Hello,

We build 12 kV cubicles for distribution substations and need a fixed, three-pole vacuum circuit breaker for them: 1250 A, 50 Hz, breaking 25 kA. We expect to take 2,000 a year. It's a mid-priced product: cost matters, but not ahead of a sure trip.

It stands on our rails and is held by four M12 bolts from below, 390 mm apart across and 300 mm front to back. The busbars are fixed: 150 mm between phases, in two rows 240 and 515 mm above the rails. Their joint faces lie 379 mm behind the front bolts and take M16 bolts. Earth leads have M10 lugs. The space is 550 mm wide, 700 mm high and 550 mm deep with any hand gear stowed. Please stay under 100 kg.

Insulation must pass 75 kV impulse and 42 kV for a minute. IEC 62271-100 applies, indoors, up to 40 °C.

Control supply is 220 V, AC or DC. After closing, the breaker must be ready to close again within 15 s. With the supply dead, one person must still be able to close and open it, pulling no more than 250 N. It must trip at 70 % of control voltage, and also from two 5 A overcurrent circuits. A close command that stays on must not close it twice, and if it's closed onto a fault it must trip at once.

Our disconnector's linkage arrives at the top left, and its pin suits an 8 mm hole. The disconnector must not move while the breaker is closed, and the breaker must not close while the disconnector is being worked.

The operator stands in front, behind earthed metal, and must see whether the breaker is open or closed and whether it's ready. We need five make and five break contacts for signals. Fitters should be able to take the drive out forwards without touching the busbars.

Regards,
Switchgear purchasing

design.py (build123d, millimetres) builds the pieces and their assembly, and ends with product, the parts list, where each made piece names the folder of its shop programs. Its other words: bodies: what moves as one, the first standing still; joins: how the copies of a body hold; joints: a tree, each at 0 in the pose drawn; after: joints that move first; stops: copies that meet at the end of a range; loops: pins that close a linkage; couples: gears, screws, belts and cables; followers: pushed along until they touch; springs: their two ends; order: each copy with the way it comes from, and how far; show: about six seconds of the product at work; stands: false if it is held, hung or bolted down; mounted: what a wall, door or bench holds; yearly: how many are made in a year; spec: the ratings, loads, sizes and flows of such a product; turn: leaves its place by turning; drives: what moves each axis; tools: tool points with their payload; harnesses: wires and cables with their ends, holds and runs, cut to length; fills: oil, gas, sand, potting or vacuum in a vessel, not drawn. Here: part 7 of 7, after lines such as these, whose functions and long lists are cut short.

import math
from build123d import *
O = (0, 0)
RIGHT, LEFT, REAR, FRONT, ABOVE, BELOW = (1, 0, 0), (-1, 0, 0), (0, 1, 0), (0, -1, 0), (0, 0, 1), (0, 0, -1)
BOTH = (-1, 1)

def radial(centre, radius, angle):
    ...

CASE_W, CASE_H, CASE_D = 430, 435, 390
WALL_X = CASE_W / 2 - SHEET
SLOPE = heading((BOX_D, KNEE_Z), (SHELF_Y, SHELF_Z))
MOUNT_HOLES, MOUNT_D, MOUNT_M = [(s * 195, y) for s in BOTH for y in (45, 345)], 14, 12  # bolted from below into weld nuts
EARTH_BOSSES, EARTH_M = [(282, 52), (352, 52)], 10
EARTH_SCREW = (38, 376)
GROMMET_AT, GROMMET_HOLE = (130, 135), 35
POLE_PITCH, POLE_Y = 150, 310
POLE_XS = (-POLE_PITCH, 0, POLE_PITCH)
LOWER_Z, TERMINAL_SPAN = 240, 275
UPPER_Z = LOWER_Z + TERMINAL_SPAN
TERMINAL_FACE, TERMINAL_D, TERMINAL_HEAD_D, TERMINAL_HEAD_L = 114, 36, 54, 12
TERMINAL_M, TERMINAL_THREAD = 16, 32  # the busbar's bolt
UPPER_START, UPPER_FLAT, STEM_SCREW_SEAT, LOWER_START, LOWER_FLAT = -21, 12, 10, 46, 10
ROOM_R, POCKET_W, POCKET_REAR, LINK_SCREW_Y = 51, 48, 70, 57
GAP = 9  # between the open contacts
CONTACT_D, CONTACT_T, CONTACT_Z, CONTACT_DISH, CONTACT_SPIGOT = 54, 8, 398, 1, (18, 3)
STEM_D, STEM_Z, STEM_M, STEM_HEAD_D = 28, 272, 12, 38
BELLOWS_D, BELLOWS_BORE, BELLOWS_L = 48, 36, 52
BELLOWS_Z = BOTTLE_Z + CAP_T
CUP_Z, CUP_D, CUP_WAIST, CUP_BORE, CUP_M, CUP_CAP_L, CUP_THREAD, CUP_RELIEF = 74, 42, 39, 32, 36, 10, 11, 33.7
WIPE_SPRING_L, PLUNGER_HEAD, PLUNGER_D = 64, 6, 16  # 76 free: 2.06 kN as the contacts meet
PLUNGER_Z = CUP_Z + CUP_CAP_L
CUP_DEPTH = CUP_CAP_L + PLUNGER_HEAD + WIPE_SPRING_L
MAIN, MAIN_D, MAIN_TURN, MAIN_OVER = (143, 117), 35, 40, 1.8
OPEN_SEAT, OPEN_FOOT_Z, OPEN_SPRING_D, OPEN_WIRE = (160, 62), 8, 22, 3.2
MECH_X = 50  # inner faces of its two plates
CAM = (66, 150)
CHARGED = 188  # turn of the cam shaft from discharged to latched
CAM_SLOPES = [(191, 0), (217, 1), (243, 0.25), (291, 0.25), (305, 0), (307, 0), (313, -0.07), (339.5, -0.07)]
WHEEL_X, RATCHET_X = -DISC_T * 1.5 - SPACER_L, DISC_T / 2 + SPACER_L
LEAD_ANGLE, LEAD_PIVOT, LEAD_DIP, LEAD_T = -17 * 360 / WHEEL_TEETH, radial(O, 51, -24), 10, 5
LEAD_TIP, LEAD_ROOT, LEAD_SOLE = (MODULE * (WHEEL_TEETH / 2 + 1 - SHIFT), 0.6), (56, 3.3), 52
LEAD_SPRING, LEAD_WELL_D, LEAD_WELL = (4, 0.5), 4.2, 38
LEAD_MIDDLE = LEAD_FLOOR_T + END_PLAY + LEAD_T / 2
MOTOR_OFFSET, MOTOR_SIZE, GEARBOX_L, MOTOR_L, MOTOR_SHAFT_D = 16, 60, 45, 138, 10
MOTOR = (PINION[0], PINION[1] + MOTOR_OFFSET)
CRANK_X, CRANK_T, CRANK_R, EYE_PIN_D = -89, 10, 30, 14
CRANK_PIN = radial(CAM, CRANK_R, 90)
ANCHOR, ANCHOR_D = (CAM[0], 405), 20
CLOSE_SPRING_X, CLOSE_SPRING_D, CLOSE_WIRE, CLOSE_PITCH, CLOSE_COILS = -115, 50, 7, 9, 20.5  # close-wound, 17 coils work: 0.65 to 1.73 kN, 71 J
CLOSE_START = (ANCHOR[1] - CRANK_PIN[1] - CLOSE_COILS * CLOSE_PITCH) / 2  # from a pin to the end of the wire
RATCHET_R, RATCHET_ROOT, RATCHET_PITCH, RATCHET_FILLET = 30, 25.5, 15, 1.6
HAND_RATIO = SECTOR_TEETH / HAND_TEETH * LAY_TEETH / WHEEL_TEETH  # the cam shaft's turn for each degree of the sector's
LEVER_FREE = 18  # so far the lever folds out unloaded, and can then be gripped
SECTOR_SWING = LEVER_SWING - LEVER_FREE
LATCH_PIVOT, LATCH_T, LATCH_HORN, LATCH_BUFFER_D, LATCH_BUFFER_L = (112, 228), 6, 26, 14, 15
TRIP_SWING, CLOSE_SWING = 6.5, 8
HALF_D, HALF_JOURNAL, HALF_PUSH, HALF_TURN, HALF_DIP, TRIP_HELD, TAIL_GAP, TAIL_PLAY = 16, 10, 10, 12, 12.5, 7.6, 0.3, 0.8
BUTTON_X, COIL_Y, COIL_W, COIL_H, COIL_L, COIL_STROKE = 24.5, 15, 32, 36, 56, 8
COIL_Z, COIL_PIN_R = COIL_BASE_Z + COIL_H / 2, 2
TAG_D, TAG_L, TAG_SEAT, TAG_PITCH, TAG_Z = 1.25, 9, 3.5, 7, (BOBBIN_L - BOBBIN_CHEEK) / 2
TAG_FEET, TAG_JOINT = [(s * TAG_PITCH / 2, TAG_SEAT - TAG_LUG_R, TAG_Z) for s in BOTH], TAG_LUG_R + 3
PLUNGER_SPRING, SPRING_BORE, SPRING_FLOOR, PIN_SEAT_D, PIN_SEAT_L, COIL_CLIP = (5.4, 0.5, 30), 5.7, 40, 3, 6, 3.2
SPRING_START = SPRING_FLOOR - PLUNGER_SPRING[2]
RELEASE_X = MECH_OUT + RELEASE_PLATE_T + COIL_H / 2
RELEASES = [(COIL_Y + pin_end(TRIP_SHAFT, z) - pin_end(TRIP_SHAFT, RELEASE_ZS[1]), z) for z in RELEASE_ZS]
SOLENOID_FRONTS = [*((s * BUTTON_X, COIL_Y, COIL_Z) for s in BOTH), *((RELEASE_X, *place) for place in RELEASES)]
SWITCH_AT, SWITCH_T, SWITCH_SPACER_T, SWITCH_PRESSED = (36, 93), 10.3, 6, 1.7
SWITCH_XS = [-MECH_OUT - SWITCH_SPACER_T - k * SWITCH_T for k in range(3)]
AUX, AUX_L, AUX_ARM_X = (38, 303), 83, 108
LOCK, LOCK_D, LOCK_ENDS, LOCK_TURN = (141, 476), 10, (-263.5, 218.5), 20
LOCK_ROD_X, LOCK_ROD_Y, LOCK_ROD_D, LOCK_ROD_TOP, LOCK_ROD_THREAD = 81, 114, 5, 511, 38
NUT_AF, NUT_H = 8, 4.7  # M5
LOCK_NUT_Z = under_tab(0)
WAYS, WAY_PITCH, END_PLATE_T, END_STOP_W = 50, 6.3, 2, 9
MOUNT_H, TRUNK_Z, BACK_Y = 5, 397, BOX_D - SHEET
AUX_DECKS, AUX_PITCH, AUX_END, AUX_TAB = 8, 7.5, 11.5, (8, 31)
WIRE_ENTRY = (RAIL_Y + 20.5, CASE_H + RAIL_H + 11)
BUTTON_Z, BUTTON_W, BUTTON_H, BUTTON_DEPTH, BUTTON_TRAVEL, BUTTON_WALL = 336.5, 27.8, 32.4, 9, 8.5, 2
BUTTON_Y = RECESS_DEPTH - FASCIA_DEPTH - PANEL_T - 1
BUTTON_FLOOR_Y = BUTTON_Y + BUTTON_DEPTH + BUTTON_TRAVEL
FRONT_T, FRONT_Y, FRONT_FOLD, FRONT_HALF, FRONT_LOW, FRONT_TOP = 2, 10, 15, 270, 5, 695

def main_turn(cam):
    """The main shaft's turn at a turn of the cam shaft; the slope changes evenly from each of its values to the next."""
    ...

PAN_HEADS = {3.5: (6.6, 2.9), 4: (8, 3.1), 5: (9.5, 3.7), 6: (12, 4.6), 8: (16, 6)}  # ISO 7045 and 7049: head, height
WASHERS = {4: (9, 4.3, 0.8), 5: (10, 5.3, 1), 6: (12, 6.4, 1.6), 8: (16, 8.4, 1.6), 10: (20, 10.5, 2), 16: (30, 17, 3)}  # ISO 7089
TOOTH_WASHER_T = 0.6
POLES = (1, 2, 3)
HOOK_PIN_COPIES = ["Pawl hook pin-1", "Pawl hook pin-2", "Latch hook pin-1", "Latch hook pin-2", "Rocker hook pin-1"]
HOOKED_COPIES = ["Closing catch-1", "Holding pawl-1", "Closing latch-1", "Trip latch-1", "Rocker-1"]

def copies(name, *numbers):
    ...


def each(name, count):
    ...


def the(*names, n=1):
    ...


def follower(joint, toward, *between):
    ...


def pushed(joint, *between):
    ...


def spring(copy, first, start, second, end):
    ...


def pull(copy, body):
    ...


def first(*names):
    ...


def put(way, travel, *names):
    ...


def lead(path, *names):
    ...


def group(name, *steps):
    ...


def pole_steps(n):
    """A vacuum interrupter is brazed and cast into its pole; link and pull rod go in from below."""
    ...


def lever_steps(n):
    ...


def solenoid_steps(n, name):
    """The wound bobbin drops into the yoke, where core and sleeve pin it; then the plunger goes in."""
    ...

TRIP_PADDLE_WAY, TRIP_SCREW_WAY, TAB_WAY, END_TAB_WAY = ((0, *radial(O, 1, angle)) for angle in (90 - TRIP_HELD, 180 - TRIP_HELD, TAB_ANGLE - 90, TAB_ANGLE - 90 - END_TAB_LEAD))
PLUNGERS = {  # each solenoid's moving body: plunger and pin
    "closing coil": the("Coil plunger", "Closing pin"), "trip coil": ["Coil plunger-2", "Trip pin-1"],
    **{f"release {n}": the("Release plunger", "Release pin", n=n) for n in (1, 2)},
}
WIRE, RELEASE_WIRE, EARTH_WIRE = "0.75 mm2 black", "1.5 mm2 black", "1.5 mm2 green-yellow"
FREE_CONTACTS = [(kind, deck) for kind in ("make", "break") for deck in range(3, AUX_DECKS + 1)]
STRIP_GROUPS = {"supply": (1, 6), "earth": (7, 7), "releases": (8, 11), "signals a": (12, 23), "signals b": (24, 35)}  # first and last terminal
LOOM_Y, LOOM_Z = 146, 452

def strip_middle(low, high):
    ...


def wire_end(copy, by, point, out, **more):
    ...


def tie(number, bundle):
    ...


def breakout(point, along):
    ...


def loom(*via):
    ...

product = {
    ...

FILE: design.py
    "followers": [
        pushed("main shaft", "Cam roller-1", "Closing cam-1"),  # the trip latch then holds it, and the contact and opening springs return it
        *[follower(f"contact {n}", 1, f"Moving contact-{n}", f"Contact-{n}") for n in POLES],
        follower("buffer", 1, "Buffer rod-1", "Buffer roller-1"),
        follower("holding pawl", 1, "Holding pawl-1", "Ratchet-1"),
        follower("lead pawl", -1, "Lead pawl-1", "Lay shaft-1"),
        follower("closing coil", -1, "Coil plunger-1", "Button screw-1"),
        follower("trip coil", -1, "Coil plunger-2", "Button screw-2"),
        follower("closing shaft", 1, "Paddle-1", "Closing pin-1"),
        follower("closing catch", -1, "Closing catch-1", "Link pin-8", "Blocking finger-1"),
        follower("closing latch", 1, "Closing latch-1", "Latch roller-1"),
        follower("trip latch", 1, "Trip latch-1", "Trip roller-1"),
        pushed("trip shaft", "Trip paddle-1", "Trip pin-1"),  # the latch's tail then holds it turned, and its spring returns it as the breaker closes
        pushed("trip shaft", "Release paddle-1", *each("Release pin", 2)),
        follower("rocker", -1, "Rocker-1", "Signal cam-1"),
        follower("spring flag", 1, "Spring flag-1", "Shoulder screw-6"),
        *[follower(f"microswitch {n}", 1, f"Microswitch plunger-{n}", presser) for n, presser in enumerate(the("Switch bar", "Switch roller", "Switch roller"), 1)],
        follower("interlock rod", 1, "Rod nut-1", "Interlock tab-1"),
    ],
    "springs": [
        spring("Closing spring-1", "upper eye", [CLOSE_SPRING_X, *radial(ANCHOR, CLOSE_START, -90)], "lower eye", [CLOSE_SPRING_X, *radial(CRANK_PIN, CLOSE_START, 90)]),
        *[entry for n, x in zip(POLES, POLE_XS) for entry in (
            spring(f"Opening spring-{n}", "frame", [x, OPEN_SEAT[0], OPEN_FOOT_Z], f"pole lever {n}", [x, *OPEN_SEAT]),
            spring(f"Wipe spring-{n}", f"rod {n}", [x, POLE_Y, PLUNGER_Z + PLUNGER_HEAD], f"contact {n}", [x, POLE_Y, CUP_Z + CUP_DEPTH]),
            spring(f"Bellows-{n}", "frame", [x, POLE_Y, BELLOWS_Z], f"contact {n}", [x, POLE_Y, BELLOWS_Z + BELLOWS_L]),
            spring(f"Flexible link-{n}", "frame", [x, POLE_Y + LINK_SCREW_Y, LOWER_Z - LOWER_FLAT], f"contact {n}", [x, POLE_Y, STEM_Z]))],  # soft foils, which bend but don't press
        spring("Lead pawl spring-1", "cam shaft", [WHEEL_X + LEAD_MIDDLE, *radial(CAM, LEAD_WELL, LEAD_ANGLE)], "lead pawl", [WHEEL_X + LEAD_MIDDLE, *radial(CAM, LEAD_SOLE, LEAD_ANGLE)]),
        pull("Return spring-1", "closing catch"), pull("Return spring-2", "holding pawl"), pull("Return spring-3", "rocker"),
        pull("Closing paddle spring-1", "closing shaft"), pull("Paddle spring-1", "trip shaft"),
        pull("Latch spring-1", "closing latch"), pull("Latch spring-2", "trip latch"), pull("Lever spring-1", "charging lever"),
        *[spring(f"Button spring-{n}", name, [x, BUTTON_Y + BUTTON_WALL, BUTTON_Z], "frame", [x, BUTTON_FLOOR_Y, BUTTON_Z])
          for n, name, x in ((1, "close button", -BUTTON_X), (2, "trip button", BUTTON_X))],
        *[spring(f"Plunger spring-{n}", name, [x, y + SPRING_START, z], "frame", [x, y + SPRING_FLOOR, z]) for n, (name, (x, y, z)) in enumerate(zip(PLUNGERS, SOLENOID_FRONTS), 1)],
        spring("Interlock spring-1", "frame", [LOCK_ROD_X, LOCK_ROD_Y, CASE_H], "interlock rod", [LOCK_ROD_X, LOCK_ROD_Y, LOCK_NUT_Z - 2 * NUT_H]),
    ],
    "harnesses": [{
        "name": "Control", "after": "Tab screw-1",
        "ends": {
            **{ref: {"board": "Control board-1", "ref": ref, "keyed": "coding pins"} for ref in ("J1", "J2")},
            **{name: wire_end(f"Rail terminal-{sum(ways) // 2}", "ferrule", [strip_middle(*ways), *WIRE_ENTRY], REAR, row=RIGHT, pitch=WAY_PITCH) for name, ways in STRIP_GROUPS.items()},
            **{f"{kind} {side}": wire_end("Auxiliary switch body-1", "spade 6.3", [WALL_X - AUX_END - AUX_PITCH * AUX_DECKS / 2, AUX[0] + u * AUX_TAB[0], AUX[1] + v * AUX_TAB[1]],
                                          (0, 0, v), row=RIGHT, pitch=AUX_PITCH) for kind, u in (("make", -1), ("break", 1)) for side, v in (("a", 1), ("b", -1))},
            **{f"coil {n}": wire_end(f"Coil winding-{n}", "solder", [s * BUTTON_X, COIL_Y + COIL_L / 2 - TAG_Z, COIL_Z + TAG_JOINT], ABOVE, row=RIGHT, pitch=TAG_PITCH) for n, s in enumerate(BOTH, 1)},
            **{f"release {n}": wire_end(f"Release winding-{n}", "solder", [RELEASE_X + TAG_JOINT, y + COIL_L / 2 - TAG_Z, z], RIGHT, row=ABOVE, pitch=TAG_PITCH) for n, (y, z) in enumerate(RELEASES, 1)},
            "motor": wire_end("Motor case-1", "lead", [MOTOR_L - MECH_X, MOTOR[0] + 8, MOTOR[1] - 14], RIGHT),
            "case": wire_end("Earth screw-1", "ring M5", [WALL_X - TOOTH_WASHER_T, *EARTH_SCREW], REAR, row=LEFT),
        },
        "holds": {
            **{f"t{n}": tie(n, 11) for n in (1, 2, 3, 4)},
            **{f"s{n}": breakout([x, LOOM_Y, LOOM_Z], RIGHT) for n, x in enumerate((-90, -60, -10, 55), 1)},
            "right": breakout([*GROMMET_AT, 412], BELOW), "releases in": breakout([128, 70, 385], FRONT), "switch top": breakout([171, 85, 372], FRONT),
            "switch bottom": breakout([171, 85, 234], FRONT), "middle": breakout([-30, BACK_Y - 12, TRUNK_Z], LEFT), "coils": breakout([0, 70, 382], FRONT),
            "board": breakout([-155, 130, 375], BELOW),
        },
        "runs": [
            ["supply", 82, "s1"], ["earth", 58, "s1"], ["releases", 72, "s2"], ["signals a", 74, "s3"], ["signals b", 66, "s4"],
            loom("s1", 31, "s2", 52, "s3", 67, "s4", 117, [105, 140, 456], [*GROMMET_AT, CASE_H], "right"),
            ["right", 80, "releases in"], ["releases in", 86, "release 1"], ["releases in", 68, "release 2"],
            loom("right", 85, "switch top"), ["switch top", 75, "make a"], ["switch top", 58, "break a"], ["switch top", 60, "case"],
            loom("right", 120, "t4", 120, "switch bottom"), ["switch bottom", 75, "make b"], ["switch bottom", 58, "break b"], ["switch bottom", 104, "motor"],
            loom("right", 100, "t1", 82, "middle", 27, "t2", 67, "t3", 65, "board"), ["board", 70, "J1"], ["board", 120, "J2"],
            ["middle", 100, "coils"], ["coils", 76, "coil 1"], ["coils", 76, "coil 2"],
        ],
        "wires": [
            *([net, f"supply.{k}", f"J1.{k}", WIRE, 1] for k, net in enumerate(("TRIP_L", "TRIP_N", "CLOSE_L", "CLOSE_N", "MOTOR_L", "MOTOR_N"), 1)),
            ["PE", "earth.1", "case.1", EARTH_WIRE],
            *([f"CT{n}_{k}", f"releases.{2 * n + k - 2}", f"release {n}.{k}", RELEASE_WIRE, 5] for n in (1, 2) for k in (1, 2)),
            *([f"{kind.upper()}{deck}_{side.upper()}", f"signals {side}.{k}", f"{kind} {side}.{deck}", WIRE, 1] for k, (kind, deck) in enumerate(FREE_CONTACTS, 1) for side in "ab"),
            ["TRIP_P", "J2.1", "make a.1", WIRE, 1], ["TRIP_COIL", "make b.1", "coil 2.1", WIRE, 1], ["TRIP_M", "J2.2", "coil 2.2", WIRE, 1],
            ["CLOSE_P", "J2.3", "make a.2", WIRE, 0.1], ["PUMP", "J2.5", "make b.2", WIRE, 0.1],
            ["READY", "J2.6", "break a.1", WIRE, 1], ["CLOSE_COIL", "break b.1", "coil 1.1", WIRE, 1], ["CLOSE_M", "J2.4", "coil 1.2", WIRE, 1],
            ["RUN_P", "J2.7", "motor.1", WIRE, 0.4], ["RUN_M", "J2.8", "motor.2", WIRE, 0.4],
        ],
    }, {
        "name": "Spring switches", "after": "Tab screw-1",
        "ends": {
            "J3": {"board": "Control board-1", "ref": "J3", "keyed": "coding pins"},
            **{f"common {n}": wire_end(f"Microswitch body-{n}", "spade 4.8", [x - SWITCH_T / 2, SWITCH_AT[0] + 9, SWITCH_AT[1] - 16], BELOW) for n, x in enumerate(SWITCH_XS, 1)},
            **{f"tab {n}": wire_end(f"Microswitch body-{n}", "spade 4.8", [x - SWITCH_T / 2, SWITCH_AT[0] - 22, SWITCH_AT[1] + (4.5 if n == 1 else -1.5)], FRONT) for n, x in enumerate(SWITCH_XS, 1)},
        },
        "holds": {**{f"t{n}": tie(n, 7) for n in (5, 6, 7)}, "microswitches": breakout([-80, 20, 38], ABOVE)},
        "runs": [loom("J3", 105, "t5", 67, "t6", 145, "t7", 70, "microswitches"),
                 *(["microswitches", 46, f"common {n}"] for n in (1, 2, 3)), *(["microswitches", length, f"tab {n}"] for n, length in enumerate((83, 73, 73), 1))],
        "wires": [[net, f"J3.{k + 1}", f"{'common' if k % 2 else 'tab'} {k // 2 + 1}.1", WIRE, 1] for k, net in enumerate(("READY", "FREE", "RUN_P", "MOTOR_P", "RUN_M", "MOTOR_M"))],
    }],
    "order": [
        # the case
        first("Floor pan-1"),
        put(ABOVE, 70, *each("Rib", 6), *each("Spring seat", 3), *the("Floor pad", "Buffer stand")),
        put(ABOVE, 100, "Buffer web-1", *each("Pole bar", 2), *copies("Case weld nut", 16, 17), *each("Mounting nut", 4)),
        group("hood", first("Hood-1"), put(BELOW, 30, *each("Case weld nut", 7)), put(REAR, 30, *each("Back nut", 2)), put(FRONT, 200, *copies("Case weld nut", *range(8, 16)))),
        group("left side", first("Left side plate-1"), put(RIGHT, 20, "Bearing boss-1"), put(LEFT, 20, *copies("Earth boss", 1, 2), *copies("Sheet lug", 1, 2))),
        group("right side", first("Right side plate-1"), put(LEFT, 20, "Bearing boss-2"), put(RIGHT, 20, *copies("Earth boss", 3, 4), *copies("Sheet lug", 3, 4))),
        put(LEFT, 30, "@left side"), put(RIGHT, 30, "@right side"), put(ABOVE, 380, "@hood"),
        put(FRONT, 180, *each("Tie mount", 6)), lead([[0, 0, 25], [0, -50, 0]], "Tie mount-7"),
        # levers, main shaft and links
        put(BELOW, 110, *the("Buffer body", "Buffer rod")), put(BELOW, 50, "Buffer nut-1"),
        *[step for n in POLES for step in lever_steps(n)],
        put(LEFT, 410, "Pivot rod-1"), put(FRONT, 260, *each("Pivot clip", 2)),
        put(FRONT, 190, *each("Opening spring", 3)),
        group("trip roller", first("Trip roller-1"), put(RIGHT, 20, "Trip needle bush-1")),
        group("buffer roller", first("Buffer roller-1"), put(RIGHT, 20, "Buffer roller bush-1")),
        group("main shaft", first("Main shaft-1"),
              *(put(LEFT, 220, arm) for arm in ("Pole arm-3", "Signal arm-1", "Pole arm-2", "Pole arm-1")),
              *(put(RIGHT, 220, arm) for arm in ("Pole arm-4", "Latch arm-1", "Latch cheek-1", "Buffer arm-1", "Buffer arm-2", "Auxiliary arm-1", "Pole arm-5", "Pole arm-6")),
              put(ABOVE, 30, "@trip roller"), lead([[27, 0, 0], [0, -30, 0]], "Trip roller pin-1"), put(FRONT, 30, "Trip roller clip-1"),
              put(REAR, 30, "@buffer roller"), lead([[38, 0, 0], [0, 30, 0]], "Link pin-7"), put(REAR, 30, "Link clip-7")),
        put(FRONT, 200, "@main shaft"),
        *[step for n, way, sleeve in ((1, LEFT, "Floating sleeve-1"), (2, RIGHT, "Bearing sleeve-1")) for step in (
            put(way, 30, sleeve), put(way, 30, *the("Bearing outer ring", "Bearing inner ring", n=n)), put(way, 20, f"Main shaft circlip-{n}"))],
        put(RIGHT, 20, "Sleeve circlip-1"),
        put(FRONT, 130, *each("Toggle link", 6)), put(FRONT, 130, *each("Link spacer", 5)),
        lead([[38, 0, 0], [0, -120, 0]], *copies("Link pin", 1, 3, 4, 5, 6)), put(FRONT, 120, *copies("Link clip", 1, 3, 4, 5, 6)),
        # poles
        *[step for n in POLES for step in pole_steps(n)],
        put(BELOW, 100, *each("Pole washer", 12)), put(BELOW, 100, *each("Pole screw", 12)),
        *(put(REAR, 50, *each(name, 6)) for name in ("Terminal washer", "Terminal lock washer", "Terminal bolt")),
        # the mechanism, built on its left plate
        *[step for n, name in enumerate(PLUNGERS, 1) for step in solenoid_steps(n, name)],
        group("charging wheel", first("Charging wheel-1"), put((0, *radial(O, 1, LEAD_ANGLE)), 40, "Lead pawl spring-1"), put(RIGHT, 20, "Lead pawl-1"), put(RIGHT, 20, "Lead pawl pin-1")),
        group("cam shaft", first("Cam shaft-1"), put(LEFT, 110, "Closing cam-1"),
              *(put(LEFT, 110, copy) for copy in ("Cam spacer-2", "@charging wheel", "Cam spacer-1", "Latch roller-1", "Roller pin-1")),
              *(put(RIGHT, 100, copy) for copy in ("Cam spacer-3", "Ratchet-1", "Cam spacer-4"))),
        group("right plate", first("Right mechanism plate-1"), put(RIGHT, 30, "Bearing housing-2", "Short post-4", "Long post-4", "Rod guide-1", "Release plate-1"),
              put(LEFT, 20, *the("Bearing outer ring", "Bearing inner ring", n=4)),
              put(LEFT, 30, "Lay bush-2", *copies("Latch dowel", 2, 3), *copies("Half shaft bush", 3, 4), "Short post-3", *copies("Long post", 2, 3)), put(LEFT, 30, *copies("Latch buffer", 2, 3)),
              *(put(RIGHT, 40, f"@release {n}") for n in (1, 2)), *(put(LEFT, 60, *each(name, 4)) for name in ("Release washer", "Release screw"))),
        group("lever sector", first("Lever sector-1"), put(LEFT, 30, "Lever stop pin-1")),
        group("charging lever", first("Lever arm-1"), put(LEFT, 20, "Lever boss-1"), put(RIGHT, 40, "Boss bush-1", "Short post-5"),
              put(FRONT, 100, "Lever handle-1"), put(LEFT, 70, *each("Handle screw", 2)), put(LEFT, 30, "@lever sector")),
        group("coil plate", first("Coil plate-1"), put(ABOVE, 20, "@closing coil"), put(ABOVE, 20, "@trip coil"), put(BELOW, 40, *each("Coil screw", 4))),
        group("foot", first("Mechanism foot-1"), put(ABOVE, 20, *each("Foot weld nut", 4))),
        group("coils", first("Coil shelf-1"), put(BELOW, 30, *each("Shelf weld nut", 5)), put(ABOVE, 30, "@coil plate"), put(FRONT, 20, "Coil plate washer-1"), put(FRONT, 20, "Coil plate screw-1")),
        group("lay gear", first("Lay gear-1"), put(LEFT, 20, "Sprag clutch-1")),
        group("hand pinion", first("Hand pinion-1"), put(RIGHT, 30, "Hand clutch-1")),
        group("crank", first("Crank-1"), put(LEFT, 20, "Crank pin-1")),
        *(group(name, first(f"Spring plate-{n}"), put(LEFT, 20, f"Spring eye-{n}"), put(LEFT, 20, f"Eye bush-{n}")) for n, name in enumerate(("lower eye", "upper eye"), 1)),
        group("closing spring", first("Closing spring-1"), put(BELOW, 30, "@lower eye"), put(ABOVE, 30, "@upper eye")),  # each plate is screwed onto its end coils
        *(group(piece[:-2].lower(), first(piece), put(way, 15, pin)) for pin, piece, way in zip(HOOK_PIN_COPIES, HOOKED_COPIES, (LEFT, RIGHT, RIGHT, LEFT))),
        group("spring signal", first("Rocker-1"), put(RIGHT, 40, "Switch bar-1"), put(LEFT, 30, "Switch roller-1"), put(FRONT, 20, "Roller clip-1"),
              put(RIGHT, 60, "Spring flag-1"), put(RIGHT, 20, "Shoulder screw-6", "Rocker hook pin-1"), put(LEFT, 10, "Link nut-2")),
        group("position signal", first("Position flag-1"), put(RIGHT, 10, "Position link-1"), put(RIGHT, 20, "Shoulder screw-5"), put(LEFT, 10, "Link nut-1")),
        group("counter", first(*the("Counter body", "Counter lever")), put(RIGHT, 10, "Counter link-1"), put(RIGHT, 20, "Shoulder screw-8"), put(LEFT, 10, "Link nut-3")),
        group("mechanism", first("Left mechanism plate-1"), put(LEFT, 30, "Bearing housing-1", "Short post-2", "Rocker post-1", *each("Flag post", 2)),
              put(RIGHT, 20, *the("Bearing outer ring", "Bearing inner ring", n=3)),
              put(RIGHT, 30, *the("Lay bush", "Latch dowel", "Short post", "Long post", "Counter bracket"), *each("Half shaft bush", 2)), put(RIGHT, 30, "Latch buffer-1"),
              put(RIGHT, 50, *each("Counter bracket screw", 2)),
              put(RIGHT, 60, *the("Motor case", "Motor shaft")), put(LEFT, 70, *each("Motor screw", 4)),
              put(RIGHT, 150, *the("Top bar", "Back bar", "Tie bar")), put(RIGHT, 150, "@foot"), put(RIGHT, 150, "Latch collar-1"), put(RIGHT, 150, "@closing latch"), put(RIGHT, 150, "@coils"),
              put(LEFT, 70, *each("Plate washer", 4)), put(LEFT, 70, *each("Bar screw", 2), *each("Back bar screw", 2), *each("Plate screw", 4)),
              put(RIGHT, 170, *the("Latch pivot", "Lay shaft", "Closing half shaft")),
              put(ABOVE, 150, "Paddle-1"), put(FRONT, 150, "Paddle screw-1"),
              put(RIGHT, 170, "Trip half shaft-1"), put(TRIP_PADDLE_WAY, 150, "Trip paddle-1"), put(TRIP_SCREW_WAY, 20, "Paddle screw-2"),
              put(RIGHT, 200, "@cam shaft"),
              {**put(RIGHT, 70, "@trip latch"), "turn": {"at": [0, *LATCH_PIVOT], "axis": RIGHT, "angle": TRIP_SWING}}, put(RIGHT, 60, "Latch collar-2"),
              put(RIGHT, 90, "@holding pawl"), put(RIGHT, 40, "Pawl collar-1"),
              put(RIGHT, 90, "@right plate"), put(RIGHT, 70, *copies("Plate washer", 5, 6, 7, 8)), put(RIGHT, 70, *copies("Bar screw", 3, 4), *copies("Back bar screw", 3, 4), *copies("Plate screw", 5, 6, 7, 8)),

              put(RIGHT, 100, "@charging lever"), put(RIGHT, 30, "Cam shaft circlip-1"), put(RIGHT, 50, "@hand pinion"), put(FRONT, 20, "Lay clip-2"),
              put(TRIP_PADDLE_WAY, 150, "Release paddle-1"), put(TRIP_SCREW_WAY, 110, "Paddle screw-4"),
              put(REAR, 50, "Blocking finger-1"), put(ABOVE, 140, "Paddle screw-3"),
              put(REAR, 60, "Catch clip-1"), put(RIGHT, 40, "@closing catch"), put(REAR, 60, "Catch clip-2"), put(RIGHT, 40, "Return spring-1"),
              put(LEFT, 60, "Motor pinion-1"), put(LEFT, 60, "@lay gear"), put(FRONT, 60, "Lay clip-1"),
              put(LEFT, 70, "@counter"), put(FRONT, 30, "Counter screw-1"), put(LEFT, 50, "Signal cam-1"),
              put(LEFT, 190, "Spring anchor-1"), put(LEFT, 80, "Anchor circlip-1"), put(RIGHT, 60, "Anchor circlip-2"),
              put(LEFT, 80, "Switch spacer-1"), *(put(LEFT, 80, *the("Microswitch body", "Microswitch plunger", n=n)) for n in (1, 2, 3)), put(LEFT, 80, *each("Microswitch screw", 2)),
              *(lead([[4, 0, 0], [0, 0, -30], [0, -80, 0]], *each(name, 2)) for name in ("Microswitch washer", "Microswitch nut")),
              put(LEFT, 70, "@position signal"), put(LEFT, 70, "@spring signal"), put(LEFT, 70, *each("Shoulder screw", 3)),
              put(LEFT, 60, "@crank"), put(REAR, 100, "Crank cross pin-1"),
              put(LEFT, 50, "@closing spring"), put(REAR, 100, *each("Eye clip", 2)),
              put(FRONT, 150, *copies("Return spring", 2, 3), *the("Paddle spring", "Closing paddle spring")), put(REAR, 40, *each("Latch spring", 2)), put(RIGHT, 40, "Lever spring-1")),
        put(FRONT, 170, "@mechanism"),
        *(lead([[0, 0, 25], [0, -100, 0]], *each(name, 4)) for name in ("Foot washer", "Foot lock washer", "Foot screw")), *(put(ABOVE, 30, *each(name, 2)) for name in ("Top washer", "Top screw")),
        *(lead([[0, -47, 0], [0, 0, rise], [0, -150, 0]], f"Back screw-{n}") for n, rise in ((1, 40), (2, 20))),  # in over the coils and under the spring's anchor
        lead([[38, 0, 0], [0, 0, 10], [0, -160, 0]], "Link pin-8"), lead([[0, -60, -42], [0, -100, 0]], "Link clip-8"),
        group("cam roller", first("Cam roller-1"), put(LEFT, 20, "Needle bush-1"), put(LEFT, 20, "Needle ring-1")),
        lead([[0, -41, -48], [0, -110, 0]], "@cam roller"), lead([[90, 0, 0], [0, 0, -70], [0, -130, 0]], "Link pin-2"), lead([[0, 0, -30], [0, -35, -10], [0, -100, 0]], "Link clip-2"),
        # signals and controls
        put(FRONT, 100, *the("Auxiliary switch body", "Auxiliary switch crank")), put(RIGHT, 20, *each("Auxiliary switch screw", 2)),
        put(FRONT, 130, "Auxiliary link-1"), lead([[-10, 0, 0], [0, -130, 0]], *copies("Shoulder screw", 9, 10)),
        lead([[-40, 0, 0], [0, -140, 0]], "Shoulder screw-4"), lead([[8, 0, 0], [0, 0, -35], [-35, 0, 0], [0, -150, 0]], "Shoulder screw-7"),
        group("board", first("Control board-1"), put(RIGHT, 20, *each("Bridge rectifier", 3))),
        put(FRONT, 140, "Board tray-1"), lead([[10, 0, 0], [0, -140, 0]], "@board"), lead([[34, 0, 0], [0, -130, 0]], *each("Board screw", 3)),
        put(FRONT, 70, "Earth lock washer-1"), lead([[-15, 0, 0], [0, -70, 0]], "Earth screw-1"),
        # on top
        put(ABOVE, 20, *each("Interlock bracket", 2), *the("Terminal rail", "Grommet", "Interlock spring")),
        put(ABOVE, 70, *each("Interlock bracket screw", 4), *each("Rail screw", 3)),
        *(put(ABOVE, 40, *each("Rail terminal", WAYS)[k::2]) for k in (0, 1)), put(ABOVE, 40, "End plate-1"), put(ABOVE, 40, *each("End stop", 2)),
        group("blocking sleeve", first("Blocking sleeve-1"), put(RIGHT, 10, "Sleeve screw-1")), lead([[0, 0, 58], [0, -140, 0]], "@blocking sleeve"),
        put(ABOVE, 200, "Interlock rod-1"), lead([[0, -7, 0], [16, 0, 0], [0, -140, 0]], "Rod clip-1"), put(ABOVE, 50, "Rod nut-2"), put(ABOVE, 50, "Rod nut-1"),
        put(LEFT, 450, "Interlock shaft-1"), put(TAB_WAY, 30, *each("Split pin", 2)),
        put(ABOVE, 40, *the("Interlock lever", "Interlock tab")), put(TAB_WAY, 30, "Tab screw-2"), put(END_TAB_WAY, 30, "Tab screw-1"),
        # barriers and cover
        put(ABOVE, 400, *each("Barrier angle", 4)), put(REAR, 20, *copies("Angle screw", 1, 2, 5, 6)), put((0, *radial(O, 1, SLOPE + 90)), 20, *copies("Angle screw", 3, 4, 7, 8)),
        put(REAR, 320, *each("Barrier", 2)), *(put(way, 20, *copies(name, n, n + 1)) for way, n in ((RIGHT, 1), (LEFT, 3)) for name in ("Barrier washer", "Barrier screw")),
        put(REAR, 90, "Barrier brace-1"), put(LEFT, 30, *copies("Brace screw", 1, 2)), put(RIGHT, 30, *copies("Brace screw", 3, 4)),
        group("cover", first("Fascia-1"), put(FRONT, 30, *each("Button spring", 2)), put(FRONT, 30, *the("Close button", "Trip button")),
              put(REAR, 20, *each("Button washer", 2)), put(REAR, 20, *each("Button screw", 2)), put(REAR, 20, "Cover panel-1"), put(REAR, 30, *each("Fascia screw", 6))),
        lead([[0, 0, WASHERS[8][2] + PAN_HEADS[8][1] + 0.4], [0, -70, 0]], "@cover"),
        put(FRONT, 30, *each("Cover washer", 2)), put(FRONT, 30, *each("Cover screw", 2)),
        put(FRONT, 70, "Front sheet-1"), put(FRONT, 30, *each("Sheet lock washer", 4)), put(FRONT, 30, *each("Sheet screw", 4)),
    ],
    "drives": [
        {"joint": "cam shaft", "by": ["Motor case-1", "Motor shaft-1"], "rated": 92, "peak": 180, "speed": 21},  # 6 N m and 60 rpm through 17 to 1
        # the solenoids' calculated pull at the start of the stroke, and at its end
        *[{"joint": name, "by": the("Coil winding", "Coil plunger", n=n), "rated": 20, "peak": 50, "speed": 500} for n, name in enumerate(("closing coil", "trip coil"), 1)],
        *[{"joint": f"release {n}", "by": the("Release winding", "Release plunger", n=n), "rated": 10, "peak": 40, "speed": 500} for n in (1, 2)],
    ],
    "tools": [{"on": f"Moving contact-{n}", "at": [x, POLE_Y, CONTACT_Z - GAP], "payload_kg": 0} for n, x in zip(POLES, POLE_XS)],
    "show": [
        *[step for k in (0, 1) for step in (
            {"move": {"charging lever": LEVER_FREE}, "seconds": 0.2},
            {"move": {"lever sector": SECTOR_SWING, "cam shaft": k * RATCHET_PITCH + SECTOR_SWING * HAND_RATIO}, "seconds": 0.4},
            {"move": {"charging lever": 0, "cam shaft": (k + 1) * RATCHET_PITCH}, "seconds": 0.15},
            {"move": {"lever sector": 0}, "seconds": 0.25})],
        {"move": {"cam shaft": CHARGED}, "seconds": 1.2, "steady": True},
        {"move": {"close button": BUTTON_TRAVEL}, "seconds": 0.4},
        *[{"move": {"cam shaft": turn, "main shaft": min(max(main_turn(turn) + 0.8, 0), MAIN_TURN + MAIN_OVER)}, "seconds": 0.1, "steady": True} for turn in range(CAM_SLOPES[0][0], round(CAM_SLOPES[-1][0]), 18)],
        {"move": {"cam shaft": 360, "main shaft": MAIN_TURN, "trip shaft": TRIP_HELD, "close button": 0}, "seconds": 0.4},
        {"move": {"trip button": BUTTON_TRAVEL, "trip shaft": TRIP_HELD - HALF_PUSH}, "seconds": 0.7},
        {"move": {"main shaft": 0}, "seconds": 0.4},
        {"move": {"trip button": 0}, "seconds": 0.4},
        {"move": {"interlock": LOCK_TURN}, "seconds": 0.5},
        {"move": {"interlock": 0}, "seconds": 0.4},
    ],
    "fills": [{"in": f"Ceramic envelope-{n}", "of": "vacuum", "litres": 0.55} for n in POLES],
    "stands": False,
    "mounted": ["Floor pan-1"],
    "spec": {
        "volts": 12000, "amps": 1250, "hz": 50, "ka": 25, "bil_kv": 75, "watts_lost": 190,
        "size": [2 * FRONT_HALF, 490, FRONT_TOP],
        "grams": 89000,
        "mates": [["Terminal rail-1", "DIN rail"], ["Rail terminal-1", "DIN foot"], ["Upper terminal-2", f"M{TERMINAL_M}"], ["Lower terminal-2", f"M{TERMINAL_M}"], ["Earth boss-3", f"M{EARTH_M}"], ["Mounting nut-2", f"M{MOUNT_M}"]],
        # the pull of a 63 kA peak on the middle pole, a hand on the lever, and the contact and opening springs
        "loads": [{"on": "Upper terminal-2", "newtons": 1500, "way": RIGHT, "at": [0, POLE_Y + TERMINAL_FACE, UPPER_Z]},
                  {"joint": "charging lever", "newtons": 250}, {"joint": "main shaft", "newton_metres": 130}],
        "work": [{"drive": "cam shaft", "by": "motor", "out": "cam shaft", "travel": CHARGED, "newtons": 1730 * CRANK_R, "rated": 92000}],
    },
}
